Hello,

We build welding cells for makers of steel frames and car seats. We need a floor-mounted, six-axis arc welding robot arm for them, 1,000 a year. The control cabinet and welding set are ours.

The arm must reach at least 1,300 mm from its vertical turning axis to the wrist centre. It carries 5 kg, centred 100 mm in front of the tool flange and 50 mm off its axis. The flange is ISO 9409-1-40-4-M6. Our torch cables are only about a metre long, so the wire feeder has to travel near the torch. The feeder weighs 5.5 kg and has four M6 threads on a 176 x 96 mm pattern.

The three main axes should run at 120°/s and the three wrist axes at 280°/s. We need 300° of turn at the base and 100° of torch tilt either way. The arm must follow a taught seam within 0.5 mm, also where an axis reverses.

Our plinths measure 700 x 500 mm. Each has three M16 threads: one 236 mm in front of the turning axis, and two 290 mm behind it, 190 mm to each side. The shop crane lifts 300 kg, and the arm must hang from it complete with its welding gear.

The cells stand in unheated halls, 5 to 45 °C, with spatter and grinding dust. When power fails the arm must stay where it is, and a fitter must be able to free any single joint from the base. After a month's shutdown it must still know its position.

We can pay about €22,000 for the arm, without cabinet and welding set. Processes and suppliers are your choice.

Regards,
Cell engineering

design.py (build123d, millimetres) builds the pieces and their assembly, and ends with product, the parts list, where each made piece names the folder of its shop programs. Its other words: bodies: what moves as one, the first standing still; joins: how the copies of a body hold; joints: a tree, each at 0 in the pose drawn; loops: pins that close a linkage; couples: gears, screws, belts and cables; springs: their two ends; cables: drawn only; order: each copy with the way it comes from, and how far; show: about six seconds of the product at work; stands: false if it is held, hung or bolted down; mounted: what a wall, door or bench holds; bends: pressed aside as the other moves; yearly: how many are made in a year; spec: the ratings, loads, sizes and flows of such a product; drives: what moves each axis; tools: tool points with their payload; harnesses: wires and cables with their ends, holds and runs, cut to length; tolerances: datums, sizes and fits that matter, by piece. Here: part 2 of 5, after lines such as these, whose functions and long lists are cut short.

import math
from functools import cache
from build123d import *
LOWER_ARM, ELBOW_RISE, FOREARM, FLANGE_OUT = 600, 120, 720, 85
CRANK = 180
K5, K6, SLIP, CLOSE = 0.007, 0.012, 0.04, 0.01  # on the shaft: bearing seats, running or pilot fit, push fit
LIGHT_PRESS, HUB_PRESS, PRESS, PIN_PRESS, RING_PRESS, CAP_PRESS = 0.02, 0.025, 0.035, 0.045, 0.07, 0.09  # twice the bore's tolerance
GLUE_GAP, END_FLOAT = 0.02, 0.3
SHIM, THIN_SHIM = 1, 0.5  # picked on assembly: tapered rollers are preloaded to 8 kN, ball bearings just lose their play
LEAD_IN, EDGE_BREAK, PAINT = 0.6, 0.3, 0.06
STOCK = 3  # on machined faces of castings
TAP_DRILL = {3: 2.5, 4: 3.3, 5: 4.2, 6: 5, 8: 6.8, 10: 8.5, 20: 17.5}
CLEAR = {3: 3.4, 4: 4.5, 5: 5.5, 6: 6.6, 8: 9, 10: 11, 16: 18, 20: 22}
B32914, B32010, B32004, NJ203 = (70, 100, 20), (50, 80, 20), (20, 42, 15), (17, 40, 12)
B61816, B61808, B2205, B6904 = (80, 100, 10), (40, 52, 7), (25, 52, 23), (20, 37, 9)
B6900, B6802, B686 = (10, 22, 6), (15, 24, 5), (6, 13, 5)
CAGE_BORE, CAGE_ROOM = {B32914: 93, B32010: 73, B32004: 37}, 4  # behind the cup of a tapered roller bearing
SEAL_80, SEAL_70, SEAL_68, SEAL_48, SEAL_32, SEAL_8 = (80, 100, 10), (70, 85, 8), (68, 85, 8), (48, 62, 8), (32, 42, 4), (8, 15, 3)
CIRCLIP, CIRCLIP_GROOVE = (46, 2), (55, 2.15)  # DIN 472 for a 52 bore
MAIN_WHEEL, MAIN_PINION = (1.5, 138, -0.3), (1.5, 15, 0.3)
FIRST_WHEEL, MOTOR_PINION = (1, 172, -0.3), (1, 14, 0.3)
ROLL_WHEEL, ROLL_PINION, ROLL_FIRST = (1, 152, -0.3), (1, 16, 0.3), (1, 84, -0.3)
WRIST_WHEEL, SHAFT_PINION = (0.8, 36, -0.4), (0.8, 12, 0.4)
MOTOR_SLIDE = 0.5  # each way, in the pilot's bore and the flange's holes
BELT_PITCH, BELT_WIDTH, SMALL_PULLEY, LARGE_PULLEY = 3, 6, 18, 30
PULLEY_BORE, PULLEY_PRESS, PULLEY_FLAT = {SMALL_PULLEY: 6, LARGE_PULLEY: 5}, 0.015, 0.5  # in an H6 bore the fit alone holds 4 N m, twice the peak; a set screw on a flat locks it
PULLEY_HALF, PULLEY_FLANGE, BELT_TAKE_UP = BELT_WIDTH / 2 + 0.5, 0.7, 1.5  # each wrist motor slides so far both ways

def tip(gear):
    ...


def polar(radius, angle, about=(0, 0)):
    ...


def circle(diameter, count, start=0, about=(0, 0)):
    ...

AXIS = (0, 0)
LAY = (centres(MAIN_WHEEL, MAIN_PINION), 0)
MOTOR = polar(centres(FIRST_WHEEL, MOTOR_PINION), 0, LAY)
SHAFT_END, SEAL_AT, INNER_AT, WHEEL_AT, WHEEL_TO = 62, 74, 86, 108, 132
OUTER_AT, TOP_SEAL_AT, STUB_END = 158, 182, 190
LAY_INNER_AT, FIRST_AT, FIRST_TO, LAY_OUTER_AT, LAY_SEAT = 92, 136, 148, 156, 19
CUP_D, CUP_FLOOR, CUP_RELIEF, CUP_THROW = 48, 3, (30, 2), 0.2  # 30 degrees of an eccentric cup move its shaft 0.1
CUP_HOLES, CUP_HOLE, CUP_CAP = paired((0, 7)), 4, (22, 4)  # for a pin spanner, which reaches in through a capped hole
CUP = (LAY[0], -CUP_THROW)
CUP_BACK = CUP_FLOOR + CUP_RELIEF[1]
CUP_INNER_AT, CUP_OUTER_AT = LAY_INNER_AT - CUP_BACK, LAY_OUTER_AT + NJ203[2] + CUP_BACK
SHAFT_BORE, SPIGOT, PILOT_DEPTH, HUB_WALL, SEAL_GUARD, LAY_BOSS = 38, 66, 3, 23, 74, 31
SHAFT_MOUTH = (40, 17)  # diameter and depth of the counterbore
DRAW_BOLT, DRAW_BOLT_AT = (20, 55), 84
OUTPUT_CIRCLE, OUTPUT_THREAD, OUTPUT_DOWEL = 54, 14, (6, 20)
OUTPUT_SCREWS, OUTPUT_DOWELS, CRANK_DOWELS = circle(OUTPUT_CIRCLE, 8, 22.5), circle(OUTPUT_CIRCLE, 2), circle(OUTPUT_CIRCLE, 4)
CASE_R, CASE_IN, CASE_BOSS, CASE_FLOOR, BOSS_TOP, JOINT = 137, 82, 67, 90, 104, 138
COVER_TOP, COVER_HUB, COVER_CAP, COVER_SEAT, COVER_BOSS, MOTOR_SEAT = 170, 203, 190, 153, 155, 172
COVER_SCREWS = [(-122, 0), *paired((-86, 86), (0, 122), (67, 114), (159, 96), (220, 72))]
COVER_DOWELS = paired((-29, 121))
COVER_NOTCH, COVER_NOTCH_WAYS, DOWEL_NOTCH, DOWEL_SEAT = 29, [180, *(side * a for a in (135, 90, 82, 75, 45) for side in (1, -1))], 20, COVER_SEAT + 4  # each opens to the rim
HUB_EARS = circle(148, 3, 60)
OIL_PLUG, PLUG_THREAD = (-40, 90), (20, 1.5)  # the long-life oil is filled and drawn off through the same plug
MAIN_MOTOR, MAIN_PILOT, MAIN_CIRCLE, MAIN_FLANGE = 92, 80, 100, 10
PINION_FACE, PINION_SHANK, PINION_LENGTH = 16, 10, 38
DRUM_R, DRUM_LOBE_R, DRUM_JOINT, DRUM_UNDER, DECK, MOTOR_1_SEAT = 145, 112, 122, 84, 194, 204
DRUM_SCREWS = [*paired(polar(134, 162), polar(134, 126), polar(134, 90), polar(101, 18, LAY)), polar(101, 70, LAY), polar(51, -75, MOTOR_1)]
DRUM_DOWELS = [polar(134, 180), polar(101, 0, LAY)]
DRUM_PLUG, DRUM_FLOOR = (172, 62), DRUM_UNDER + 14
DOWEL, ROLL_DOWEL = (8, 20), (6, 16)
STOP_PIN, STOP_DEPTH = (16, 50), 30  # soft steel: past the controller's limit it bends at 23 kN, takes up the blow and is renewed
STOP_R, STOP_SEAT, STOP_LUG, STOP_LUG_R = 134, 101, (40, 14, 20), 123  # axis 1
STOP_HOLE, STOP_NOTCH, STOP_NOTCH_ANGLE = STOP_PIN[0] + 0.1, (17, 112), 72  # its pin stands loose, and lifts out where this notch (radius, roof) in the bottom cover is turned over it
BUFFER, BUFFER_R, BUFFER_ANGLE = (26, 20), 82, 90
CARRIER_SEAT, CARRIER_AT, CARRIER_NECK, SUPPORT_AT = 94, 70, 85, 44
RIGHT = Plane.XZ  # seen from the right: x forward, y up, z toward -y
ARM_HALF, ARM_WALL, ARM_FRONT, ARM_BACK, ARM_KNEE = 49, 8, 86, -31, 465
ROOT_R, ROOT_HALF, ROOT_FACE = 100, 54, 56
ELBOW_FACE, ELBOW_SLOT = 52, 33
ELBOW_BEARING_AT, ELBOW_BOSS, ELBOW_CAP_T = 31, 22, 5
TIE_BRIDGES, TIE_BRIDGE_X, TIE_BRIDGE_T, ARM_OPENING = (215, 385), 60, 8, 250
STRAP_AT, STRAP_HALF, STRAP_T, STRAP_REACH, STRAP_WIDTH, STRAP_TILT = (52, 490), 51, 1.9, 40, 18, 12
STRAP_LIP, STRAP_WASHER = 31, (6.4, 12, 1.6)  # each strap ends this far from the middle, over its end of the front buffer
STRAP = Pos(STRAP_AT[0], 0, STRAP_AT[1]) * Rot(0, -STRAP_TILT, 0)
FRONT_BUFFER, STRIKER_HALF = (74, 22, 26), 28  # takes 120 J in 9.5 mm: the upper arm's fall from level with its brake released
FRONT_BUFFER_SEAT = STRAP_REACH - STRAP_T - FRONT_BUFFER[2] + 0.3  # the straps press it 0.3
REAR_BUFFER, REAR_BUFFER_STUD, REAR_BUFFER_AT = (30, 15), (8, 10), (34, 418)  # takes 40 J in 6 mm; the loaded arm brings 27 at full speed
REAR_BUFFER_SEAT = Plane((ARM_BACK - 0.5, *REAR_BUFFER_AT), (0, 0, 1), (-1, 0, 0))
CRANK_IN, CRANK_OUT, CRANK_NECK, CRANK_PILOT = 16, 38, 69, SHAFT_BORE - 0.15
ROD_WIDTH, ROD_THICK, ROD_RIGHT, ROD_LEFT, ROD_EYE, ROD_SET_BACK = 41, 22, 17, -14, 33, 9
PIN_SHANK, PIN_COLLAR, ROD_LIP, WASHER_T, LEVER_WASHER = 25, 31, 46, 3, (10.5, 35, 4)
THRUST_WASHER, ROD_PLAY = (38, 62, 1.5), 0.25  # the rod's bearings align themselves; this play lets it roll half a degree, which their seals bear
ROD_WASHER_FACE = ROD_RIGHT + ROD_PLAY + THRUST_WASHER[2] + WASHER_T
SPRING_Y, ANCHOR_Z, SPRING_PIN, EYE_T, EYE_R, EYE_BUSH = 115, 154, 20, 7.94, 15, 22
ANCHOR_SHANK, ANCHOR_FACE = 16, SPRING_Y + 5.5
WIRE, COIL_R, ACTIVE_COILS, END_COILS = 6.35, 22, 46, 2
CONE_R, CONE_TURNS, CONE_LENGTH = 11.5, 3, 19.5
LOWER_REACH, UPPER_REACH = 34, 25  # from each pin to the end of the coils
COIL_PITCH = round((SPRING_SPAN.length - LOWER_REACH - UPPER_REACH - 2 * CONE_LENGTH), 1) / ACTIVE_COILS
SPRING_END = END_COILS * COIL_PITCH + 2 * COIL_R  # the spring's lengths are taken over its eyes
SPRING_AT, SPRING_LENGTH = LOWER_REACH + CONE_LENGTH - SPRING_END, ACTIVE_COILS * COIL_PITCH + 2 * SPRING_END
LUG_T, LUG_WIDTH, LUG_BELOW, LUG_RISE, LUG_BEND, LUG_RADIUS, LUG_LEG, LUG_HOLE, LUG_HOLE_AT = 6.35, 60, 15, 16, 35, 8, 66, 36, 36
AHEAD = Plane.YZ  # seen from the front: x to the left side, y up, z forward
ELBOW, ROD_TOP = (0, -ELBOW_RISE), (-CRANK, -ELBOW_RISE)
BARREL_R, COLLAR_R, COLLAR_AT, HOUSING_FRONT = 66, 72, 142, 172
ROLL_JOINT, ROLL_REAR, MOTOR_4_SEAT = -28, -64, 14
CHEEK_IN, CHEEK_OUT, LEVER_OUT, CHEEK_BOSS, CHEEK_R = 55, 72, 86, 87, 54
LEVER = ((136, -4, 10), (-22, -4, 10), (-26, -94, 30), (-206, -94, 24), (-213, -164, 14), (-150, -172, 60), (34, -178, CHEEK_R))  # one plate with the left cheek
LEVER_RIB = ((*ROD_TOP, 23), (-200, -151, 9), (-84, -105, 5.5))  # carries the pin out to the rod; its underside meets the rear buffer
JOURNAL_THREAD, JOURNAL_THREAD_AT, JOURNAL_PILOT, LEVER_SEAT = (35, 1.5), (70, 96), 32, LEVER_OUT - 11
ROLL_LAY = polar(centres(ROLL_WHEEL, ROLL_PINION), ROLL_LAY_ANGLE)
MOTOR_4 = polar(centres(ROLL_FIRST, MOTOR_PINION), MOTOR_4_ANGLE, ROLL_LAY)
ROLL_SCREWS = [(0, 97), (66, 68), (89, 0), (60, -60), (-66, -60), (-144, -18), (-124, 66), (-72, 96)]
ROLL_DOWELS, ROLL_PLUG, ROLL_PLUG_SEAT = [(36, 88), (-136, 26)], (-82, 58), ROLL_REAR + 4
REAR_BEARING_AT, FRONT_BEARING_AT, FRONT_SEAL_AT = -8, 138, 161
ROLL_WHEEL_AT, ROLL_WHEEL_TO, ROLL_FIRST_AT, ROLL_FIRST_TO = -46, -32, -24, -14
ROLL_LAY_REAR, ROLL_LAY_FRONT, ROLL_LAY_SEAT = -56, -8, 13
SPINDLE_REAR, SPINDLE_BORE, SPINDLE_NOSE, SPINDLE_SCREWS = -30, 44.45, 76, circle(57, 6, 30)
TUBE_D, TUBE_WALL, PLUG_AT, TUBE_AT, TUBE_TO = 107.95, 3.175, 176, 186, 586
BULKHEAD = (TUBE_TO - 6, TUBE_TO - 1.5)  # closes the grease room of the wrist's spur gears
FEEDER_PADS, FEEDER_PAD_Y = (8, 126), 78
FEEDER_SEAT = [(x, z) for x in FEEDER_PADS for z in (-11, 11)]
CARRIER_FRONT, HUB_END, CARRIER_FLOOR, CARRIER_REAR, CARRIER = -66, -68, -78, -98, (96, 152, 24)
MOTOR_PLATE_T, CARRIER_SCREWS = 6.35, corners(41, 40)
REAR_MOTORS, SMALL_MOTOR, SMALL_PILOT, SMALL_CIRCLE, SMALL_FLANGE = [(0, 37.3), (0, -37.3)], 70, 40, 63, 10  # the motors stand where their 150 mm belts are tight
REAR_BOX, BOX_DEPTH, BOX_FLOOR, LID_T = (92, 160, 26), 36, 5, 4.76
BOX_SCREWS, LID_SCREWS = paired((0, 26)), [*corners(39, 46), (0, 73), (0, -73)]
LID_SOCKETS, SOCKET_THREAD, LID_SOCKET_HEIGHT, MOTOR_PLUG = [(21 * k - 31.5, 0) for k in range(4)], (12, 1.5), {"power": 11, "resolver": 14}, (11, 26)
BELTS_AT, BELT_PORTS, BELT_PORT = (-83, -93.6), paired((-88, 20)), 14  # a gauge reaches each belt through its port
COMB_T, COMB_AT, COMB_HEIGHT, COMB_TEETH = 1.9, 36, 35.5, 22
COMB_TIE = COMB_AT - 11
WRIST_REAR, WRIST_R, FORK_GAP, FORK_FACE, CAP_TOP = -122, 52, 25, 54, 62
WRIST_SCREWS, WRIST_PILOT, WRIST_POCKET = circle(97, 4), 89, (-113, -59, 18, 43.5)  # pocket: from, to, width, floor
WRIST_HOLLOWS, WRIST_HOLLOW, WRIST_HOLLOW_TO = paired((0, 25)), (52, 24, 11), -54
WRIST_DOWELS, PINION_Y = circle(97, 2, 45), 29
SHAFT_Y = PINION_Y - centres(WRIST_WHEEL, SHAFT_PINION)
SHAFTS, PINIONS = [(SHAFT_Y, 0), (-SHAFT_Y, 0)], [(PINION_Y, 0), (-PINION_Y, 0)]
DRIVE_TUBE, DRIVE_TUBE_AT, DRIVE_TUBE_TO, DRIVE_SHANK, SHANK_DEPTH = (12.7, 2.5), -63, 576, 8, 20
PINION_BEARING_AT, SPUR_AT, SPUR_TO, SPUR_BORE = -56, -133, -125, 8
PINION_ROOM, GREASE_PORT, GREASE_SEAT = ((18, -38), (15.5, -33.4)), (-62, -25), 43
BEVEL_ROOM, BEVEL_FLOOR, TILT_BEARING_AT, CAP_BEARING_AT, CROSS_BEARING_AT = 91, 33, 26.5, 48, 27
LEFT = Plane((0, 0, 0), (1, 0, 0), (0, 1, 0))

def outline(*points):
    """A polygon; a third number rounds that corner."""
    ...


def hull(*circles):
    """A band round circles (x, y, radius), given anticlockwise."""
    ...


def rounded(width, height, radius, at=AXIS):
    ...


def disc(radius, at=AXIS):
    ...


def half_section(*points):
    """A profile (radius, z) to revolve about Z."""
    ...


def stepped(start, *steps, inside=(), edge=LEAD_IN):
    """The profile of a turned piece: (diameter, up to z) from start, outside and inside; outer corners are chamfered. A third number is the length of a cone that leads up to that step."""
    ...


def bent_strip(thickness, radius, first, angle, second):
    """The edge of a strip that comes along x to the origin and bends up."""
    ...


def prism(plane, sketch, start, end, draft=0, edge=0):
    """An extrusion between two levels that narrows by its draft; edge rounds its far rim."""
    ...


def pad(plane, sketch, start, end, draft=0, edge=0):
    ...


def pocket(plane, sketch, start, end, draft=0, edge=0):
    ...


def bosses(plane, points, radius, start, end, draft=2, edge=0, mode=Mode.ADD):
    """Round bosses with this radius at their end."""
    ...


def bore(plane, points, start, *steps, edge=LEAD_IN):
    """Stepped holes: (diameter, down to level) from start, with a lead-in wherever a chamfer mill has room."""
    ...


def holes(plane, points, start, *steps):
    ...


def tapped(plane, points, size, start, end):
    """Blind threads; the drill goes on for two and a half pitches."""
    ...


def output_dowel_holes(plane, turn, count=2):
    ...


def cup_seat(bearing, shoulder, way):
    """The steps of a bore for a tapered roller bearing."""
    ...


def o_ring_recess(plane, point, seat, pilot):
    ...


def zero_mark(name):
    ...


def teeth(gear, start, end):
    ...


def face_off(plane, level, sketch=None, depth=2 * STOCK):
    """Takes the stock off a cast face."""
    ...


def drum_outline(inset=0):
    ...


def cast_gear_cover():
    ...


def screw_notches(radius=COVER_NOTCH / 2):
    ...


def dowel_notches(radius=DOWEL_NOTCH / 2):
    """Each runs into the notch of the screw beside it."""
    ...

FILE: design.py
def gear_cover(side):
    """One casting serves both sides; the boss that lies uppermost takes the oil plug."""
    with BuildPart() as part:
        add(cast_gear_cover())
        face_off(Plane.XY, JOINT, depth=-STOCK)
        face_off(Plane.XY, MOTOR_SEAT, rounded(MAIN_MOTOR + 8, MAIN_MOTOR + 8, 20, MOTOR))
        bore(Plane.XY, [AXIS], COVER_BOSS, *cup_seat(B32010, OUTER_AT + B32010[2], 1))
        bore(Plane.XY, [CUP], COVER_BOSS, (CUP_D, CUP_OUTER_AT), (37, COVER_CAP))
        bore(Plane.XY, [CUP], COVER_CAP, (NJ203[1], COVER_CAP - 9))
        bore(Plane.XY, [MOTOR], MOTOR_SEAT, (MAIN_PILOT + 2 * MOTOR_SLIDE, MOTOR_SEAT - 4), (30, FIRST_TO))
        o_ring_recess(Plane.XY, MOTOR, MOTOR_SEAT, MAIN_PILOT)
        tapped(Plane.XY, circle(MAIN_CIRCLE, 4, 45, MOTOR), 6, MOTOR_SEAT, MOTOR_SEAT - 12)
        for notches, seat in ((screw_notches(), COVER_SEAT), (dowel_notches(), DOWEL_SEAT)):
            add([prism(Plane.XY, notch, seat, MOTOR_SEAT + 2) for notch in notches], mode=Mode.SUBTRACT)
        holes(Plane.XY, COVER_SCREWS, COVER_SEAT, (CLEAR[10], JOINT))
        holes(Plane.XY, COVER_DOWELS, DOWEL_SEAT, (DOWEL[0], JOINT))
        holes(Plane.XY, [(OIL_PLUG[0], side * OIL_PLUG[1])], MOTOR_SEAT + 2, (30, COVER_TOP), (PLUG_THREAD[0], FIRST_TO))
        tapped(Plane.XY, HUB_EARS, 8, COVER_HUB - 1, COVER_HUB - 17)
    return part.part


def make_right_gear_cover():
    return gear_cover(-1)


def make_left_gear_cover():
    return gear_cover(1)


@cache
def cast_bottom_cover():
    """It carries the lower bearing of axis 1, and with it the robot's tilting moment."""
    length, width, height = STOP_LUG
    with BuildPart() as part:
        pad(Plane.XY, drum_outline(), DRUM_JOINT + STOCK, DRUM_UNDER, 1, 2)
        pocket(Plane.XY, drum_outline(22), DRUM_JOINT + STOCK, DRUM_FLOOR, 2, 3)
        for angle in range(45, 360, 45):
            pad(Plane.XY.rotated((0, 0, angle)), rounded(86, 14, 3, (98, 0)), DRUM_FLOOR - 1, BOSS_TOP - 0.5, 5)
        bosses(Plane.XY, [AXIS], 60, DRUM_FLOOR - 1, BOSS_TOP, 15)
        bosses(Plane.XY, [AXIS], 52, DRUM_UNDER + 1, SEAL_AT - 4, 55)
        bosses(Plane.XY, [LAY], LAY_BOSS, DRUM_FLOOR - 1, BOSS_TOP, 10)
        bosses(Plane.XY, [LAY], LAY_BOSS, DRUM_UNDER + 1, CASE_IN, 45)
        pad(Plane.XY, rounded(length, width, 3, (-STOP_LUG_R, 0)), DRUM_UNDER + 1, DRUM_UNDER - height, 1.5)
        notch, (radius, roof) = polar(STOP_R, STOP_NOTCH_ANGLE), STOP_NOTCH
        add(prism(Plane.XY, disc(radius + 8, notch), DRUM_FLOOR - 1, roof + 8, 2, 3) & prism(Plane.XY, drum_outline(10), DRUM_UNDER, DRUM_JOINT))
        pocket(Plane.XY, hull((*notch, radius), (*polar(DRUM_R + radius, STOP_NOTCH_ANGLE), radius + 2)), DRUM_UNDER, roof, 2, 3)
    return part.part


def make_bottom_cover():
    with BuildPart() as part:
        add(cast_bottom_cover())
        face_off(Plane.XY, DRUM_JOINT)
        bore(Plane.XY, [AXIS], BOSS_TOP, *cup_seat(B32914, INNER_AT, -1), (SEAL_68[1], SEAL_AT), (SEAL_GUARD, SEAL_AT - 4))
        bore(Plane.XY, [CUP], BOSS_TOP, (CUP_D, CUP_INNER_AT), (CUP_CAP[0], CASE_IN))
        holes(Plane.XY, DRUM_SCREWS, DRUM_UNDER, (15, DRUM_UNDER + 8), (CLEAR[8], DRUM_JOINT))
        bore(Plane.XY, DRUM_DOWELS, DRUM_JOINT, (DOWEL[0], DRUM_JOINT - 12), (DOWEL[0] - 0.2, DRUM_JOINT - 14))
    return part.part


# ================================================================ main gears
MAIN_WEB = (48, 91, 7)  # recess in each face: from and to radius, depth
LIGHTENING_HOLES, LIGHTENING_D = circle(104, 8, 22.5), 25


def web_recess(face, way):
    inner, outer, depth = MAIN_WEB
    return half_section((inner - 1.5, face - way * 3.5), (inner + 3, face + way * depth, 4), (outer - 3, face + way * depth, 4), (outer + 1.5, face - way * 3.5))


def output_wheel_blank(*inside):
    """A cone leads the seal's lip onto its track, which is smaller than the bearing's seat."""
    revolve(stepped(SHAFT_END, (SPIGOT + K6, SHAFT_END + 5), (SEAL_68[0], INNER_AT - 1, 3), (B32914[0] + K6, INNER_AT + B32914[2]), (80, WHEEL_AT), (tip(MAIN_WHEEL), WHEEL_TO), (55, OUTER_AT - SHIM),
                    (B32010[0] + K6, OUTER_AT + B32010[2] + 1), (SEAL_48[0], STUB_END), inside=[*inside, (SHAFT_BORE, STUB_END - SHAFT_MOUTH[1]), (SHAFT_MOUTH[0], STUB_END)]))
    revolve(web_recess(WHEEL_AT, 1), mode=Mode.SUBTRACT)
    revolve(web_recess(WHEEL_TO, -1), mode=Mode.SUBTRACT)


@cache
def make_main_wheel():
    with BuildPart() as part:
        output_wheel_blank()
        tapped(Plane.XY, OUTPUT_SCREWS, 8, SHAFT_END, SHAFT_END + OUTPUT_THREAD)
        holes(Plane.XY, OUTPUT_DOWELS, SHAFT_END, (OUTPUT_DOWEL[0], SHAFT_END + OUTPUT_DOWEL[1] / 2 + 1))
        teeth(MAIN_WHEEL, WHEEL_AT, WHEEL_TO)
    return part.part


def make_crank_wheel():
    """The same forging; one bolt, tightened through its bore, draws the crank onto four dowels."""
    with BuildPart() as part:
        output_wheel_blank((SHAFT_BORE, SHAFT_END + PILOT_DEPTH + 1), (CLEAR[DRAW_BOLT[0]], DRAW_BOLT_AT))
        holes(Plane.XY, CRANK_DOWELS, SHAFT_END, (OUTPUT_DOWEL[0], SHAFT_END + OUTPUT_DOWEL[1] / 2 + 1))
        teeth(MAIN_WHEEL, WHEEL_AT, WHEEL_TO)
    return part.part


def turned_eccentric_cup():
    with BuildPart() as part:
        revolve(stepped(0, (CUP_D - GLUE_GAP, CUP_BACK + NJ203[2])))
    return part.part


@cache
def make_eccentric_cup():
    """A yoked pin spanner turns both cups of an intermediate shaft together until its pinion has 0.02 of play at the tightest tooth; retaining compound then locks them."""
    with BuildPart() as part:
        add(turned_eccentric_cup())
        bore(Plane.XY, [(0, CUP_THROW)], CUP_BACK + NJ203[2], (NJ203[1], CUP_BACK), (CUP_RELIEF[0], CUP_FLOOR))
        holes(Plane.XY, CUP_HOLES, 0, (CUP_HOLE, CUP_FLOOR))
    return part.part


@cache
def make_intermediate_shaft():
    with BuildPart() as part:
        revolve(stepped(LAY_INNER_AT + END_FLOAT, (NJ203[0] + K6, BOSS_TOP + END_FLOAT), (19.4, WHEEL_AT - 2), (tip(MAIN_PINION), WHEEL_TO + 2), (LAY_SEAT + PRESS, LAY_OUTER_AT - 0.5), (NJ203[0] + K6, LAY_OUTER_AT + NJ203[2]), edge=0.4))
        teeth(MAIN_PINION, WHEEL_AT - 2, WHEEL_TO + 2)
    return part.part


@cache
def make_intermediate_wheel():
    with BuildPart() as part:
        revolve(stepped(WHEEL_TO + 2, (40, FIRST_AT), (tip(FIRST_WHEEL), FIRST_TO), (40, LAY_OUTER_AT - 3), (24, LAY_OUTER_AT), inside=[(LAY_SEAT, LAY_OUTER_AT)]))
        holes(Plane.XY, LIGHTENING_HOLES, FIRST_AT, (LIGHTENING_D, FIRST_TO))
        teeth(FIRST_WHEEL, FIRST_AT, FIRST_TO)
    return part.part


@cache
def make_motor_pinion():
    with BuildPart() as part:
        revolve(stepped(0, (tip(MOTOR_PINION), PINION_FACE), (PINION_SHANK + LIGHT_PRESS, PINION_LENGTH), edge=0.4))
        teeth(MOTOR_PINION, 0, PINION_FACE)
    return part.part


def make_bearing_carrier():
    """Its nose is a push fit in the arm's third bearing, whose inner ring stands still and floats."""
    with BuildPart() as part:
        end = INNER_AT - CAGE_ROOM
        revolve(stepped(SUPPORT_AT, (B61816[0] - 2 * CLOSE, SUPPORT_AT + B61816[2]), (CARRIER_NECK, CARRIER_AT), (CARRIER_SEAT + RING_PRESS, end), inside=[(SEAL_GUARD, SEAL_AT), (SEAL_68[1], end)]))
    return part.part


# ================================================================ lower arm, crank, rod and springs
def both_ways(sketch, half, edge, draft=1.5):
    """A body drawn from the parting at y = 0 to both sides."""
    add([prism(RIGHT, sketch, 0, side * half, draft, edge) for side in (1, -1)])


@cache
def arm_room():
    with BuildPart() as part:
        half, front, back = ARM_HALF - ARM_WALL, ARM_FRONT - ARM_WALL, ARM_BACK + ARM_WALL
        both_ways(outline((back, 0, 14), (front, 0, 14), (front, ARM_KNEE - 1, 240), (front - 26, 566, 14), (back, 566, 14)), half, 8)
        both_ways(disc(ROOT_R - ARM_WALL), half, 5)
        pad(RIGHT, outline((0, 0), (-5, ARM_OPENING), (-130, ARM_OPENING), (-130, -130), (130, -130), (130, -88)), -half, half)  # open below and behind for crank and harness
        pad(RIGHT, outline((-60, 535), (16, 535), (16, 660), (-60, 660)), -ELBOW_SLOT, ELBOW_SLOT)
        pad(RIGHT, outline((0, 535), (50, 535), (35, 605, 3), (70, 605), (70, 660), (0, 660)), -ELBOW_SLOT, ELBOW_SLOT)  # the gear case of axis 4 swings in here
        pad(AHEAD, rounded(56, 78, 12, (0, 548)), 20, 110)  # window under the elbow
        seat, sill = FRONT_BUFFER_SEAT, -FRONT_BUFFER[1] / 2 - 5
        pocket(Plane(STRAP * RIGHT.location), outline((seat - 20, sill - ARM_WALL, 4), (STRAP_REACH, sill - ARM_WALL), (STRAP_REACH, -sill - 1), (seat - 20, -sill - 1, 4)), -half, half)  # bar behind the front buffer
        pad(Plane(STRAP * AHEAD.location), rounded(FRONT_BUFFER[0] + 3, -2 * sill, 3), seat, STRAP_REACH)  # room for it to bulge
        pocket(REAR_BUFFER_SEAT, rounded(24, 24, 6), 0, -22, 3, 3)  # boss for the rear buffer's stud
        for z in TIE_BRIDGES:  # for the cable ties
            pocket(RIGHT, Face(rounded(40, 30, 8, (TIE_BRIDGE_X + 20, z)).outer_wire(), [rounded(24, 14, 3, (TIE_BRIDGE_X + 20, z)).outer_wire()]), -TIE_BRIDGE_T / 2, TIE_BRIDGE_T / 2)
        bosses(RIGHT, [AXIS], 42, half, SHAFT_END - HUB_WALL - 2, 20, mode=Mode.SUBTRACT)
        pocket(RIGHT, hull((BUFFER_R, 0, 17), (ROOT_R, 0, 17)), half + 1, ROOT_FACE - STOP_DEPTH, 5)  # seat of the stop pin
        for side in (1, -1):
            bosses(RIGHT, [(0, LOWER_ARM)], 25, side * (ELBOW_SLOT + 1), side * ELBOW_BOSS, 10, mode=Mode.SUBTRACT)
    return part.part


@cache
def cast_lower_arm():
    with BuildPart() as part:
        both_ways(outline((ARM_BACK, 20, 20), (ARM_FRONT, 20, 20), (ARM_FRONT, ARM_KNEE, 250), (50, LOWER_ARM + 2, 20), (17, LOWER_ARM + 32, 26), (ARM_BACK, LOWER_ARM + 32, 30)), ARM_HALF, 15)
        both_ways(disc(ROOT_R), ROOT_HALF, 7)
        both_ways(rounded(20, 44, 5, (ROOT_R - 8, 0)), 22, 3)  # pad for the calibrating level
        pad(RIGHT, hull(*[(*polar(ROOT_R - 16, a), 9) for a in (15, 55)]), 1 - ROOT_HALF, -CASE_IN + 8, 3, 2)  # lug beside the left gear case
        pad(RIGHT, rounded(20, REAR_BUFFER[0] + 10, 4, (ARM_BACK + 6, REAR_BUFFER_AT[1])), 0, -ARM_HALF - 1, 1.5, 1)  # seat of the rear buffer
        bosses(RIGHT, [AXIS], 46, ROOT_HALF - 1, SHAFT_END + PILOT_DEPTH + STOCK, 15)
        bosses(RIGHT, [AXIS], 60, 1 - ROOT_HALF, -ROOT_FACE - STOCK, 15)
        bosses(RIGHT, [(BUFFER_R, 0)], 14, ROOT_HALF - 5, ROOT_FACE + STOCK, 5)
        for side in (1, -1):
            bosses(RIGHT, [(0, LOWER_ARM)], 28, side * 30, side * (ELBOW_FACE + STOCK))
            bosses(RIGHT, [STRAP_AT], 10, side * (ARM_HALF - 4), side * (STRAP_HALF + STOCK), 5)
        add(arm_room(), mode=Mode.SUBTRACT)
        pocket(RIGHT, disc(44), -ROOT_FACE - STOCK, -30, 2)
    return part.part


def make_lower_arm():
    with BuildPart() as part:
        add(cast_lower_arm())
        face_off(RIGHT, SHAFT_END + PILOT_DEPTH)
        face_off(RIGHT, -ROOT_FACE, disc(67), -STOCK)
        face_off(RIGHT, ROOT_FACE, disc(17, (BUFFER_R, 0)))
        bore(RIGHT, [AXIS], SHAFT_END + PILOT_DEPTH, (SPIGOT, SHAFT_END), (SHAFT_BORE, 30))
        holes(RIGHT, OUTPUT_SCREWS, 30, (14, SHAFT_END - HUB_WALL), (CLEAR[8], SHAFT_END))
        bore(RIGHT, [AXIS], -ROOT_FACE, (B61816[1], -SUPPORT_AT), (94, -35))
        bore(RIGHT, [(BUFFER_R, 0)], ROOT_FACE, (STOP_PIN[0], ROOT_FACE - STOP_DEPTH))
        output_dowel_holes(RIGHT, 45)
        face_off(REAR_BUFFER_SEAT, 0, disc(60))
        tapped(REAR_BUFFER_SEAT, [AXIS], REAR_BUFFER_STUD[0], 0, -REAR_BUFFER_STUD[1] - 1)
        for side in (1, -1):
            face_off(RIGHT, side * ELBOW_FACE, disc(34, (0, LOWER_ARM)), side * STOCK)
            face_off(RIGHT, side * STRAP_HALF, disc(14, STRAP_AT), side * STOCK)
            bore(RIGHT, [(0, LOWER_ARM)], side * ELBOW_FACE, (B32004[1], side * ELBOW_BEARING_AT), (CAGE_BORE[B32004], side * ELBOW_BOSS))
            tapped(RIGHT, [STRAP_AT], 6, side * STRAP_HALF, side * (STRAP_HALF - 11))
    return part.part


@cache
def make_arm_strap():
    """One on each side holds the front buffer on its seat."""
    with BuildPart() as part:
        radius = 14
        knee = STRAP_REACH - STRAP_T - radius
        pad(Plane.XY, bent_strip(STRAP_T, radius, knee + 11, 90, STRAP_HALF - radius - STRAP_LIP).moved(Pos(knee, -STRAP_HALF - STRAP_T)), -STRAP_WIDTH / 2, STRAP_WIDTH / 2)
        holes(RIGHT, [AXIS], STRAP_HALF, (CLEAR[6], STRAP_HALF + STRAP_T))
    return part.part


@cache
def cast_crank():
    with BuildPart() as part:
        pad(LEFT, hull((*AXIS, 45), (-CRANK, 0, 27)), CRANK_OUT, CRANK_IN + 0.5, 2, 3)
        bosses(LEFT, [(-CRANK, 0)], 20, CRANK_IN + 1, CRANK_IN - STOCK)
        bosses(LEFT, [AXIS], CRANK_NECK / 2 + 2, CRANK_OUT, SHAFT_END + PILOT_DEPTH + STOCK)
    return part.part


def make_crank():
    with BuildPart() as part:
        add(cast_crank())
        face_off(LEFT, CRANK_IN, depth=-STOCK)
        face_off(LEFT, SHAFT_END + PILOT_DEPTH)
        face_off(LEFT, SHAFT_END, Face(disc(50).outer_wire(), [disc(CRANK_PILOT / 2).outer_wire()]))
        face_off(LEFT, CRANK_OUT + 1, Face(disc(50).outer_wire(), [disc(CRANK_NECK / 2).outer_wire()]), 30)
        output_dowel_holes(LEFT, -45, len(CRANK_DOWELS))
        holes(LEFT, [AXIS], SHAFT_END + PILOT_DEPTH, (DRAW_BOLT[0], DRAW_BOLT_AT - DRAW_BOLT[1] - 5), (TAP_DRILL[DRAW_BOLT[0]], CRANK_IN))
        bore(LEFT, [(-CRANK, 0)], CRANK_IN, (PIN_SHANK, CRANK_OUT))
    return part.part


@cache
def cast_parallel_rod():
    with BuildPart() as part:
        back, front = -ROD_SET_BACK - ROD_WIDTH / 2, ROD_WIDTH / 2 - ROD_SET_BACK
        both_ways(outline((back, 5, 8), (27, 5, 8), (27, 42, 12), (front, 66, 30), (front, LOWER_ARM - 66, 30), (27, LOWER_ARM - 42, 12), (27, LOWER_ARM - 5, 8), (back, LOWER_ARM - 5, 8)), ROD_THICK / 2, 4, 3)
        for side, face in ((1, ROD_RIGHT), (-1, ROD_LEFT)):
            bosses(RIGHT, [AXIS, (0, LOWER_ARM)], ROD_EYE, 0, face + side * STOCK)
            pocket(RIGHT, rounded(24, LOWER_ARM - 130, 11, (-ROD_SET_BACK, LOWER_ARM / 2)), side * (ROD_THICK / 2 + 1), side * 5, 25, 3)
    return part.part


def make_parallel_rod():
    with BuildPart() as part:
        add(cast_parallel_rod())
        face_off(RIGHT, ROD_RIGHT)
        face_off(RIGHT, ROD_LEFT, depth=-STOCK)
        bore(RIGHT, [AXIS, (0, LOWER_ARM)], ROD_RIGHT, (B2205[1], -B2205[2] / 2), (ROD_LIP, ROD_LEFT))
        holes(RIGHT, [AXIS, (0, LOWER_ARM)], B2205[2] / 2, (CIRCLIP_GROOVE[0], B2205[2] / 2 + CIRCLIP_GROOVE[1]))
    return part.part


def rod_pin(length):
    end = 0.3 - B2205[2] / 2
    revolve(stepped(end, (B2205[0] + K6, B2205[2] / 2), (PIN_COLLAR, CRANK_IN), (PIN_SHANK + PIN_PRESS, length)))
    tapped(Plane.XY, [AXIS], 8, end, end + 20)


def make_crank_pin():
    with BuildPart() as part:
        rod_pin(CRANK_OUT)
    return part.part


def make_lever_pin():
    """It fills the aluminium boss from end to end, and a screw draws it onto its shoulder."""
    with BuildPart() as part:
        end = LEVER_SEAT - 1
        rod_pin(end)
        tapped(Plane.XY, [AXIS], 10, end, end - 20)
    return part.part


@cache
def make_rod_washer():
    with BuildPart() as part:
        revolve(stepped(B2205[2] / 2, (PIN_COLLAR, ROD_RIGHT - 2), (THRUST_WASHER[0] - 0.2, ROD_WASHER_FACE - WASHER_T), (THRUST_WASHER[1], ROD_WASHER_FACE), inside=[(CLEAR[8], ROD_WASHER_FACE)], edge=0.4))
    return part.part


@cache
def make_balancing_spring():
    """Drawn stretched, as fitted. Each end is coned down over the head of its lug, so the wire is nowhere bent into a hook."""
    cone = [(CONE_R + (COIL_R - CONE_R) * k / (2 * CONE_TURNS), SPRING_END - CONE_LENGTH * (1 - k / (2 * CONE_TURNS))) for k in range(2 * CONE_TURNS)]
    body = [(COIL_R, SPRING_END + k * COIL_PITCH / 2) for k in range(2 * ACTIVE_COILS + 1)]
    ends = [Vector(radius * (-1) ** k, 0, z) for k, (radius, z) in enumerate(cone + body + [(radius, SPRING_LENGTH - z) for radius, z in cone[::-1]])]
    with BuildPart() as part:
        with BuildLine() as path:
            for k, (start, end) in enumerate(zip(ends, ends[1:])):  # each half turn is a half circle
                TangentArc(start, end, tangent=(0, (-1) ** k, 0))
        with BuildSketch(Plane(ends[0], z_dir=(0, 1, 0))):
            Circle(WIRE / 2)
        sweep(path=path.wire())
    return part.part


def swivel_lug(reach):
    """An eye for the pin, and an arrow head whose flanks bear on all three coils of the spring's cone."""
    flank = [(7, 0), (7, reach), (17.9, reach + CONE_LENGTH - 0.2), (17.9, reach + CONE_LENGTH + 4, 3)]
    with BuildPart() as part:
        with BuildSketch(RIGHT) as sketch:
            Circle(EYE_R)
            add(outline(*flank, *[(-x, *rest) for x, *rest in flank[::-1]]))
            fillet(sketch.vertices().filter_by_position(Axis.Y, 1, EYE_R), 6)
        extrude(amount=EYE_T / 2, both=True)
        holes(RIGHT, [AXIS], EYE_T, (EYE_BUSH, -EYE_T))
    return part.part


@cache
def make_spring_lug():
    return swivel_lug(LOWER_REACH)


@cache
def make_spring_eye():
    return swivel_lug(UPPER_REACH)

@cache
def make_anchor_pin():
    """Its shank ends short, so that the screw clamps the stand between its shoulder and the lifting lug."""
    with BuildPart() as part:
        end = JOINT - 1.5
        revolve(stepped(SPRING_Y - 9, (26, SPRING_Y - 4.5), (SPRING_PIN - SLIP, ANCHOR_FACE - PAINT), (ANCHOR_SHANK - SLIP, end), edge=0.4))
        tapped(Plane.XY, [AXIS], 10, end, end - 16)
    return part.part


@cache
def make_lifting_lug():
    with BuildPart() as part:
        pad(RIGHT, bent_strip(LUG_T, LUG_RADIUS, LUG_BELOW + LUG_RISE, LUG_BEND, LUG_LEG).moved(Pos(LUG_RISE, 0)), -LUG_WIDTH / 2, LUG_WIDTH / 2)
        holes(Plane.XY, [AXIS], 0, (CLEAR[10], LUG_T))
        holes(Plane(Pos(LUG_RISE, 0, LUG_T + LUG_RADIUS) * Rot(0, -LUG_BEND, 0)), [(LUG_HOLE_AT, 0)], 0, (LUG_HOLE, -20))
    return part.part


# ================================================================ upper arm
def roll_outline(inset=0):
    return hull((0, 9, 98 - inset), (-72, 39.5, 66 - inset), (*MOTOR_4, 44 - inset))


def roll_dowel_holes(way):
    d, depth = ROLL_DOWEL[0], ROLL_DOWEL[1] / 2 + 1
    bore(AHEAD, ROLL_DOWELS, ROLL_JOINT, (d, ROLL_JOINT + way * depth), (d - 0.2, ROLL_JOINT + way * (depth + 2)))


def crown(rear, front):
    """A slab across the arm whose faces fall 1.2 degrees to both sides of the parting."""
    reach = 260
    fall = reach * math.tan(math.radians(1.2))
    return prism(Plane.XY, outline((rear, 0), (rear + fall, -reach), (front - fall, -reach), (front, 0), (front - fall, reach), (rear + fall, reach)), -reach, reach)


def barrel_room(rear, front):
    return Solid.revolve(AHEAD * half_section((0, rear), (44, rear), (44, 22), (58, 32, 6), (58, 80, 6), (44, 110), (44, front), (0, front)), 360, Axis.X)


def roll_gear_room():
    return prism(AHEAD, hull((*AXIS, 58), (*ROLL_LAY, 47), (*MOTOR_4, 23)), ROLL_JOINT - STOCK, ROLL_LAY_FRONT - 2, 2)


def roll_cover_room():
    return prism(AHEAD, roll_outline(-5.5), ROLL_REAR - 10, ROLL_JOINT - STOCK, 2)


def cheek_room():
    """Between the cheeks; it widens 1 degree downward."""
    rise, drop = ELBOW_RISE - BARREL_R + 6, 90
    top, bottom = (CHEEK_IN + reach * math.tan(math.radians(1)) for reach in (-rise, drop))
    return prism(AHEAD, outline((-top, rise), (-bottom, -drop), (bottom, -drop), (top, rise)).moved(Pos(0, -ELBOW_RISE)), -CRANK - 60, COLLAR_AT)


@cache
def cast_arm_housing():
    with BuildPart() as part:
        rear, front = ROLL_JOINT - STOCK, HOUSING_FRONT + STOCK + 1.5
        pad(RIGHT, outline(*LEVER), 2 - CHEEK_IN, -LEVER_OUT, 2, 5)
        pocket(AHEAD, outline((LEVER_OUT + 1, -72), (LEVER_OUT + 1, 0), (CHEEK_OUT, 0), (CHEEK_OUT, -28)), -40, COLLAR_AT)  # it thins toward the barrel
        pad(RIGHT, hull((4, -ELBOW_RISE - 2, CHEEK_R), (118, -14, 10), (-12, -14, 10)), CHEEK_IN - 2, CHEEK_OUT, 3, 6)
        add(cheek_room(), mode=Mode.SUBTRACT)
        for side in (1, -1):
            bosses(RIGHT, [ELBOW], 31, side * (CHEEK_OUT - 1), side * (CHEEK_BOSS + STOCK), 10)
        ramp = outline((-CRANK + 26, 0), (-60, 0), (-60, CHEEK_IN + 1), (-CRANK + 76, CHEEK_IN + 1, 70), (-CRANK + 26, CRANK_IN))
        add(prism(RIGHT, hull(*LEVER_RIB), -CHEEK_IN - 2, -CRANK_IN - 1, 2, 3) - prism(Plane.XY, ramp, -2 * ELBOW_RISE, 0))
        bosses(RIGHT, [ROD_TOP], 18, -CRANK_IN - 2, STOCK - CRANK_IN, 6)
        barrel = half_section((0, rear), (BARREL_R, rear), (BARREL_R, COLLAR_AT - 3, 3), (COLLAR_R, COLLAR_AT, 3), (COLLAR_R, HOUSING_FRONT - 3), (COLLAR_R - 8, HOUSING_FRONT + 5), (0, HOUSING_FRONT + 5))
        add(Solid.revolve(AHEAD * barrel, 360, Axis.X) & crown(ROLL_REAR, front))
        for x in FEEDER_PADS:
            pad(RIGHT, rounded(28, 50, 13, (x, 0)), -56, -FEEDER_PAD_Y - STOCK, 3)
        motor = [(MOTOR_4[0] - 13, z, 22) for z in (13, -13)]
        for sketch, face, draft, edge in ((roll_outline(), ROLL_JOINT + 18, 3, 6), (hull((0, 27, 72), (-72, 40, 57), (*MOTOR_4, 41)), MOTOR_4_SEAT - 3, 2, 14), (hull((*AXIS, 39), *motor), MOTOR_4_SEAT + 2 * STOCK, 0, 0)):
            add(prism(AHEAD, sketch, rear, face + 0.1, draft, edge) & crown(ROLL_REAR, face))  # flange, gear case and motor seat
        both_ways(outline((-20, -BARREL_R), (101, -BARREL_R), (130, -17), (-20, -17)), CHEEK_IN + 2, 0, 1.2)
        for floor, radius, start, end in ((-83, 10, ROLL_JOINT + 3, ROLL_JOINT + 16), (1 - BARREL_R, 18, ROLL_JOINT + 10, 84)):  # fillets at the root of the lever's cheek
            pad(AHEAD, outline((26, -60), (26, floor), (CHEEK_IN - 2, floor, radius), (CHEEK_IN + 1, floor - 22), (CHEEK_IN + 1, -60)), start, end)
        both_ways(outline((104, -56), (109, -68, 2), (COLLAR_AT + 3, -71), (COLLAR_AT + 3, -56)), STRIKER_HALF, 0, 1.2)  # meets the front buffer
        for room in (roll_cover_room(), roll_gear_room(), barrel_room(rear, front)):
            add(room, mode=Mode.SUBTRACT)
    return part.part


def make_arm_housing():
    with BuildPart() as part:
        add(cast_arm_housing())
        face_off(AHEAD, ROLL_JOINT, roll_outline(-2), -STOCK)
        face_off(AHEAD, HOUSING_FRONT)
        face_off(AHEAD, MOTOR_4_SEAT, rounded(SMALL_MOTOR + 2, SMALL_MOTOR + 20, 2, MOTOR_4))
        bore(AHEAD, [AXIS], ROLL_LAY_FRONT - 2, *cup_seat(B32914, REAR_BEARING_AT + B32914[2], 1))
        bore(AHEAD, [AXIS], HOUSING_FRONT, *cup_seat(B32914, FRONT_BEARING_AT, -1))
        bore(AHEAD, [ROLL_LAY], ROLL_LAY_FRONT - 2, (B6900[1], ROLL_LAY_FRONT + B6900[2]), (17, ROLL_LAY_FRONT + B6900[2] + 2))
        holes(AHEAD, [MOTOR_4], ROLL_LAY_FRONT - 2, (SMALL_PILOT + 2 * MOTOR_SLIDE, MOTOR_4_SEAT))
        o_ring_recess(AHEAD, MOTOR_4, MOTOR_4_SEAT, SMALL_PILOT)
        tapped(AHEAD, circle(SMALL_CIRCLE, 4, 45, MOTOR_4), 5, MOTOR_4_SEAT, MOTOR_4_SEAT - 12)
        tapped(AHEAD, ROLL_SCREWS, 5, ROLL_JOINT, ROLL_JOINT + 10.5)
        roll_dowel_holes(1)
        for side in (1, -1):
            face_off(RIGHT, side * CHEEK_BOSS, disc(38, ELBOW), side * STOCK)
            holes(RIGHT, [ELBOW], side * CHEEK_BOSS, (JOURNAL_THREAD[0], side * (JOURNAL_THREAD_AT[0] - 1)), (JOURNAL_THREAD[0] - JOURNAL_THREAD[1], side * (JOURNAL_THREAD_AT[0] - 4)), (JOURNAL_PILOT, side * (CHEEK_IN - 1)))
        face_off(RIGHT, -FEEDER_PAD_Y, rounded(150, 56, 5, (sum(FEEDER_PADS) / 2, 0)), -STOCK)
        tapped(RIGHT, FEEDER_SEAT, 8, -FEEDER_PAD_Y, 15 - FEEDER_PAD_Y)
        face_off(RIGHT, -CRANK_IN, disc(24, ROD_TOP))
        bore(RIGHT, [ROD_TOP], -CRANK_IN, (PIN_SHANK, -LEVER_OUT))
        holes(RIGHT, [ROD_TOP], -LEVER_OUT, (LEVER_WASHER[1] + 1, -LEVER_SEAT))
        zero_mark("Arm housing")
    return part.part


JOURNAL_FLATS = (19, 97, 108)  # across, from, to


@cache
def make_elbow_journal():
    with BuildPart() as part:
        cone, end = ELBOW_BEARING_AT + B32004[2], SPRING_Y + 4.5
        revolve(stepped(ELBOW_BEARING_AT, (B32004[0] + K6, cone), (27, cone + 1), (JOURNAL_PILOT - SLIP, JOURNAL_THREAD_AT[0]), (JOURNAL_THREAD[0], JOURNAL_THREAD_AT[1]), (24, SPRING_Y - 4.5), (SPRING_PIN - SLIP, end)))
        tapped(Plane.XY, [AXIS], 10, end, end - 21)
        for side in (1, -1):
            pocket(Plane.XY, rounded(30, 10, 1, (0, side * (JOURNAL_FLATS[0] / 2 + 5))), *JOURNAL_FLATS[1:])
    return part.part


@cache
def cast_roll_cover():
    with BuildPart() as part:
        pad(AHEAD, roll_outline(), ROLL_JOINT + STOCK, ROLL_REAR, 1.5, 6)
        pocket(AHEAD, hull((*AXIS, 80), (*ROLL_LAY, 46), (*MOTOR_4, 22)), ROLL_JOINT + STOCK, ROLL_WHEEL_AT - 4, 2, 3)
    return part.part


def make_roll_cover():
    with BuildPart() as part:
        add(cast_roll_cover())
        face_off(AHEAD, ROLL_JOINT)
        bore(AHEAD, [AXIS], ROLL_WHEEL_AT - 4, (SEAL_70[1], ROLL_REAR + 4), (74, ROLL_REAR))
        bore(AHEAD, [ROLL_LAY], ROLL_WHEEL_AT - 4, (B6900[1], ROLL_LAY_REAR), (17, ROLL_LAY_REAR - 2))
        holes(AHEAD, ROLL_SCREWS, ROLL_REAR, (10, ROLL_JOINT - 26), (CLEAR[5], ROLL_JOINT))
        roll_dowel_holes(-1)
        holes(AHEAD, [ROLL_PLUG], ROLL_REAR, (28, ROLL_PLUG_SEAT), (PLUG_THREAD[0], ROLL_WHEEL_AT))
    return part.part


def make_roll_pinion_shaft():
    with BuildPart() as part:
        revolve(stepped(ROLL_LAY_REAR + END_FLOAT, (B6900[0] + K5, ROLL_LAY_REAR + END_FLOAT + B6900[2]), (13, ROLL_WHEEL_AT - 2), (tip(ROLL_PINION), ROLL_FIRST_AT), (ROLL_LAY_SEAT + PRESS, ROLL_LAY_FRONT), (B6900[0] + K5, ROLL_LAY_FRONT + B6900[2]), edge=0.4))
        teeth(ROLL_PINION, ROLL_WHEEL_AT - 2, ROLL_FIRST_AT)
    return part.part


def make_roll_intermediate_wheel():
    with BuildPart() as part:
        revolve(stepped(ROLL_FIRST_AT, (tip(ROLL_FIRST), ROLL_FIRST_TO), (26, ROLL_FIRST_TO + 2), inside=[(ROLL_LAY_SEAT, ROLL_FIRST_TO + 2)]))
        teeth(ROLL_FIRST, ROLL_FIRST_AT, ROLL_FIRST_TO)
    return part.part


def make_roll_wheel():
    with BuildPart() as part:
        revolve(stepped(HUB_END, (SEAL_70[0] - SLIP, ROLL_WHEEL_AT), (tip(ROLL_WHEEL), ROLL_WHEEL_TO), (79, REAR_BEARING_AT - SHIM), inside=[(44, SPINDLE_REAR), (B32914[0], REAR_BEARING_AT - SHIM)]))
        holes(Plane.XY, SPINDLE_SCREWS, HUB_END, (CLEAR[6], SPINDLE_REAR))
        teeth(ROLL_WHEEL, ROLL_WHEEL_AT, ROLL_WHEEL_TO)
    return part.part


def make_roll_spindle():
    with BuildPart() as part:
        revolve(stepped(SPINDLE_REAR, (B32914[0] + K6, FRONT_BEARING_AT + B32914[2]), (SEAL_80[0], PLUG_AT), (SPINDLE_NOSE - 0.1, TUBE_AT + 14)))
        holes(Plane.XY, [AXIS], SPINDLE_REAR, (SPINDLE_BORE, TUBE_AT + 14))
        tapped(Plane.XY, SPINDLE_SCREWS, 6, SPINDLE_REAR, SPINDLE_REAR + 15)
    return part.part


TUBE_SPIGOT = TUBE_D - 2 * TUBE_WALL - 0.3


def make_tube_plug():
    with BuildPart() as part:
        revolve(stepped(PLUG_AT, (TUBE_D, TUBE_AT), (TUBE_SPIGOT, TUBE_AT + 8), inside=[(SPINDLE_NOSE, TUBE_AT + 8)], edge=1))
        zero_mark("Tube plug")
    return part.part


def make_forearm_tube():
    with BuildPart() as part:
        with BuildSketch(Plane.XY.offset(TUBE_AT)):
            Circle(TUBE_D / 2)
            Circle(TUBE_D / 2 - TUBE_WALL, mode=Mode.SUBTRACT)
        extrude(amount=TUBE_TO - TUBE_AT)
    return part.part


def make_tube_flange():
    with BuildPart() as part:
        face = FOREARM + WRIST_REAR
        revolve(stepped(BULKHEAD[0], (TUBE_SPIGOT, TUBE_TO), (TUBE_D, face), inside=[(0, BULKHEAD[1]), (WRIST_PILOT, face)]))
        bore(Plane.XY, SHAFTS, BULKHEAD[1], (SEAL_8[1], BULKHEAD[0]), edge=0.4)
        holes(Plane.XY, WRIST_SCREWS, face, (5, face - 8.5), (TAP_DRILL[5], face - 10))
        holes(Plane.XY, WRIST_DOWELS, face, (4, face - 6), (3.8, face - 8))
    return part.part


@cache
def cast_motor_carrier():
    with BuildPart() as part:
        pad(AHEAD, rounded(*CARRIER), CARRIER_REAR - STOCK, CARRIER_FRONT + STOCK, 1.5)
        pocket(AHEAD, hull((0, -46, 22), (2, 0, 36), (0, 46, 22), (-2, 0, 36)), CARRIER_REAR - STOCK, CARRIER_FLOOR, 2, 2)
    return part.part


def make_motor_carrier():
    with BuildPart() as part:
        add(cast_motor_carrier())
        face_off(AHEAD, CARRIER_FRONT)
        face_off(AHEAD, CARRIER_REAR, depth=-STOCK)
        bore(AHEAD, [AXIS], CARRIER_FRONT, (SEAL_70[0], HUB_END))
        holes(AHEAD, SPINDLE_SCREWS, CARRIER_FLOOR, (11, CARRIER_FLOOR + 6), (CLEAR[6], HUB_END))
        bore(AHEAD, SHAFTS, CARRIER_FLOOR, (B686[1] + GLUE_GAP, CARRIER_FLOOR + B686[2]), (11, HUB_END), edge=0.4)
        tapped(AHEAD, CARRIER_SCREWS, 5, CARRIER_REAR, CARRIER_REAR + 12)
        holes(LEFT, BELT_PORTS, CARRIER[0] / 2, (BELT_PORT, 24))
    return part.part


def take_up_slot(point, width, way=90):
    return hull(*[(*polar(reach, way, point), width / 2) for reach in (BELT_TAKE_UP, -BELT_TAKE_UP)])


def make_motor_plate():
    """Each motor's pilot slides in its slot to tighten that belt."""
    with BuildPart() as part:
        extrude(rounded(*CARRIER), MOTOR_PLATE_T)
        for motor in REAR_MOTORS:
            pocket(Plane.XY, take_up_slot(motor, SMALL_PILOT + 0.3), 0, MOTOR_PLATE_T)
            holes(Plane.XY, circle(SMALL_CIRCLE, 4, 45, motor), 0, (5, MOTOR_PLATE_T))
        holes(Plane.XY, CARRIER_SCREWS, 0, (CLEAR[5], MOTOR_PLATE_T))
    return part.part


BOX_FIXINGS = [(y, z) for _, z in REAR_MOTORS for _, y in BOX_SCREWS]
BOX_SLOTS = ((9.525, BOX_FLOOR), (4.763, 0))  # seat of the head and way for the shank; they let the motors slide


def box_room():
    with BuildPart() as part:
        pad(Plane.XY, rounded(REAR_BOX[0] - 9, REAR_BOX[1] - 9, REAR_BOX[2] - 4.5), BOX_DEPTH + STOCK, BOX_FLOOR + 1, 2, 3)
        for x, y in LID_SCREWS:
            pocket(Plane.XY, hull((x, y, 6), (1.5 * x, y if x else 1.3 * y, 6)), BOX_FLOOR, BOX_DEPTH + STOCK, 1)
    return part.part


@cache
def cast_connection_box():
    with BuildPart() as part:
        top = BOX_DEPTH + STOCK
        pad(Plane.XY, rounded(*REAR_BOX), top, -STOCK, 2)
        add(box_room(), mode=Mode.SUBTRACT)
        for _, y in REAR_MOTORS:
            pocket(Plane.XY, rounded(38, 34, 6, (0, math.copysign(MOTOR_PLUG[1] + 2, y))), BOX_FLOOR + 1, -STOCK, 3)
    return part.part


def make_connection_box():
    with BuildPart() as part:
        add(cast_connection_box())
        face_off(Plane.XY, BOX_DEPTH)
        face_off(Plane.XY, 0, depth=-STOCK)
        for point in BOX_FIXINGS:
            for width, floor in BOX_SLOTS:
                pocket(Plane.XY, take_up_slot(point, width), BOX_FLOOR + 1, floor)
        tapped(Plane.XY, LID_SCREWS, 4, BOX_DEPTH, BOX_DEPTH - 9)
    return part.part


def make_box_lid():
    with BuildPart() as part:
        extrude(rounded(*REAR_BOX), LID_T)
        holes(Plane.XY, LID_SCREWS, 0, (CLEAR[4], LID_T))
        holes(Plane.XY, LID_SOCKETS, 0, (SOCKET_THREAD[0], LID_T))
    return part.part


COMB_WEB = Plane((0, COMB_AT, 0), (1, 0, 0), (0, 1, 0))
BEHIND = Plane((0, 0, 0), (0, -1, 0), (-1, 0, 0))
COMB_SCREWS = LID_SCREWS[0:3:2]


def make_cable_comb():
    """Each cable is tied through a pair of slots, so that its plug takes no pull when axis 4 turns."""
    t = COMB_T
    with BuildPart() as part:
        pad(BEHIND, bent_strip(t, t, 14, 90, COMB_HEIGHT / 2 - 2 * t).moved(Pos(-COMB_AT - 2 * t, 0)), -44, 44)
        pad(BEHIND, bent_strip(t, t, COMB_TEETH - 2 * t, 90, COMB_HEIGHT / 2 - 2 * t).moved(Pos(t - COMB_AT, COMB_HEIGHT) * Rot(0, 0, 180)), -44, 44)
        for x, _ in LID_SOCKETS:
            for side in (1, -1):
                pocket(Plane.XY, rounded(3, 6, 1, (x + side * 4.5, COMB_TIE)), COMB_HEIGHT - t, COMB_HEIGHT)
        holes(Plane.XY, COMB_SCREWS, 0, (CLEAR[4], t))
    return part.part


ELBOW_TIE_T, ELBOW_TIE_TOP, ELBOW_TIE_REACH = 2.28, 28, 86  # its shelf
ELBOW_HEAD, ELBOW_HEAD_TIE, ELBOW_FINGER = ELBOW_TIE_REACH + 3 * ELBOW_TIE_T, (55, -16), (74, 29)


def make_elbow_bracket():
    """Hangs on the rod's upper pin; the harness is tied under its shelf, and two of its cables to the head and the finger that stand on it."""
    with BuildPart() as part:
        t = ELBOW_TIE_T
        pad(RIGHT, bent_strip(t, t, ELBOW_TIE_TOP, 90, ELBOW_TIE_REACH).moved(Pos(ELBOW_TIE_TOP, 0)), -24, 24)
        pad(Plane.XY, disc(24), 0, t)
        holes(Plane.XY, [AXIS], 0, (CLEAR[8], t))
        neck, finger = ELBOW_TIE_TOP + 3 * t, ELBOW_FINGER[1]
        pad(RIGHT, bent_strip(t, t, 3, 90, 3).moved(Pos(neck, ELBOW_HEAD + t) * Rot(0, 0, 180)), -24, 24)
        pad(Plane.XY, outline((neck, 24), (neck, -24), (40, -24, 3), (40, -111, 5), (61, -111, 5), (61, finger - 9, 3), (94, finger - 9, 6), (94, finger + 9, 6), (40, finger + 9, 5), (40, 24, 3)), ELBOW_HEAD, ELBOW_HEAD + t)
        pocket(Plane.XY, rounded(4, 8, 1.5, (ELBOW_HEAD_TIE[0] - 6, ELBOW_HEAD_TIE[1])), ELBOW_HEAD, ELBOW_HEAD + t)
        for z in (14, 40, 58, 80):
            pocket(AHEAD, rounded(14, 4, 1.5, (0, z)), ELBOW_TIE_TOP, ELBOW_TIE_TOP + 3 * t)
    return part.part


# ================================================================ drive shafts and wrist
@cache
def make_drive_tube():
    with BuildPart() as part:
        with BuildSketch(Plane.XY.offset(DRIVE_TUBE_AT)):
            Circle(DRIVE_TUBE[0] / 2)
            Circle(DRIVE_TUBE[0] / 2 - DRIVE_TUBE[1], mode=Mode.SUBTRACT)
        extrude(amount=DRIVE_TUBE_TO - DRIVE_TUBE_AT)
        holes(Plane.XY, [AXIS], DRIVE_TUBE_AT, (DRIVE_SHANK, DRIVE_TUBE_AT + SHANK_DEPTH + 2))
        holes(Plane.XY, [AXIS], DRIVE_TUBE_TO, (DRIVE_SHANK, DRIVE_TUBE_TO - SHANK_DEPTH - 2))
    return part.part


STUB_SEAT = PULLEY_BORE[LARGE_PULLEY]
STUB_SHOULDERS = [level + PULLEY_HALF + PULLEY_FLANGE for level in BELTS_AT]


def drive_stub(k):
    """It ends flush with its pulley, so that the other shaft's belt passes behind it."""
    end, shoulder = BELTS_AT[k] - PULLEY_HALF, STUB_SHOULDERS[k]
    with BuildPart() as part:
        revolve(stepped(end, (STUB_SEAT + PULLEY_PRESS, shoulder), (B686[0] + K5, CARRIER_FLOOR + B686[2], 0.5), (8, DRIVE_TUBE_AT - 3), (12, DRIVE_TUBE_AT), (DRIVE_SHANK + PRESS, DRIVE_TUBE_AT + SHANK_DEPTH), edge=0.3))
        pocket(Plane.XY, rounded(4, 8, 0.5, (STUB_SEAT / 2 - PULLEY_FLAT + 2, 0)), end, shoulder - 2)
    return part.part


def make_drive_stub():
    return drive_stub(0)


def make_long_drive_stub():
    return drive_stub(1)


SHAFT_TEETH = (FOREARM + SPUR_AT - 2, FOREARM + SPUR_TO + 1)


@cache
def make_drive_pinion():
    with BuildPart() as part:
        face = FOREARM + WRIST_REAR
        revolve(stepped(DRIVE_TUBE_TO - SHANK_DEPTH, (DRIVE_SHANK + PRESS, SHAFT_TEETH[0]), (tip(SHAFT_PINION), SHAFT_TEETH[1]), (7.8, face - 1), (B686[0] - CLOSE, face + B686[2]), edge=0.5))  # the nose slides into its bearing as the wrist goes on
        teeth(SHAFT_PINION, *SHAFT_TEETH)
    return part.part


@cache
def cast_wrist_housing():
    with BuildPart() as part:
        waist, neck = -45, WRIST_REAR + 24
        pad(AHEAD, disc(TUBE_D / 2), WRIST_REAR - STOCK, neck)
        revolve(AHEAD * half_section((0, neck), (TUBE_D / 2, neck), (WRIST_R - 1, -20), (0, -20)), Axis.X)
        for side in (1, -1):
            pad(RIGHT, hull((*AXIS, WRIST_R), (waist - 22, 0, 24)), 0, side * (FORK_FACE - 2), 1.5, 9)
            bosses(RIGHT, [AXIS], WRIST_R - 3, side * 30, side * (FORK_FACE + STOCK), 1.5)
        pocket(RIGHT, fork_gap(STOCK), STOCK - FORK_GAP, FORK_GAP - STOCK)
        for point in WRIST_HOLLOWS:
            pocket(AHEAD, rounded(*WRIST_HOLLOW, point), WRIST_REAR - STOCK, WRIST_HOLLOW_TO, 1, 4)
    return part.part


THROAT = (-29, 24)  # the back of the fork: x on the axis, and how far it leans back above and below


def fork_gap(stock=0):
    x, lean = THROAT[0] + stock, 80 * math.tan(math.radians(THROAT[1]))
    return outline((x, 0), (x - lean, -80), (80, -80), (80, 80), (x - lean, 80))


def make_wrist_housing():
    with BuildPart() as part:
        add(cast_wrist_housing())
        face_off(AHEAD, WRIST_REAR, depth=-STOCK)
        pocket(RIGHT, fork_gap(), -FORK_GAP, FORK_GAP)
        for side in (1, -1):
            face_off(RIGHT, side * FORK_FACE, disc(WRIST_R), side * STOCK)
            bore(RIGHT, [AXIS], side * FORK_FACE, (BEVEL_ROOM, side * BEVEL_FLOOR), (B61808[1], side * TILT_BEARING_AT), (48.5, side * 20), edge=0.4)
            bore(AHEAD, [(side * PINION_Y, 0)], WRIST_REAR, (B6900[1] + GLUE_GAP, PINION_BEARING_AT + B6900[2]), edge=0.4)
            holes(AHEAD, [(side * PINION_Y, 0)], PINION_BEARING_AT, *PINION_ROOM)
            bore(AHEAD, [(side * SHAFT_Y, 0)], WRIST_REAR, (B686[1] + GLUE_GAP, WRIST_REAR + B686[2]), (10, WRIST_REAR + B686[2] + 2), edge=0.4)
        start, end, width, floor = WRIST_POCKET
        for angle in range(0, 360, 90):
            pocket(Plane.XY.rotated((angle, 0, 0)), rounded(end - start, width, 3.5, ((start + end) / 2, 0)), floor, 60)
        holes(AHEAD, WRIST_SCREWS, WRIST_REAR, (CLEAR[5], start))
        holes(AHEAD, WRIST_DOWELS, WRIST_REAR, (4, WRIST_REAR + 6), (3.8, WRIST_REAR + 8))
        holes(RIGHT, [GREASE_PORT], FORK_FACE, (14, GREASE_SEAT), (6, GREASE_SEAT - 9), (TAP_DRILL[6], 18))
        zero_mark("Wrist housing")
    return part.part


CAP_DOT = ((21, 0), 8, 1)  # place, diameter, depth
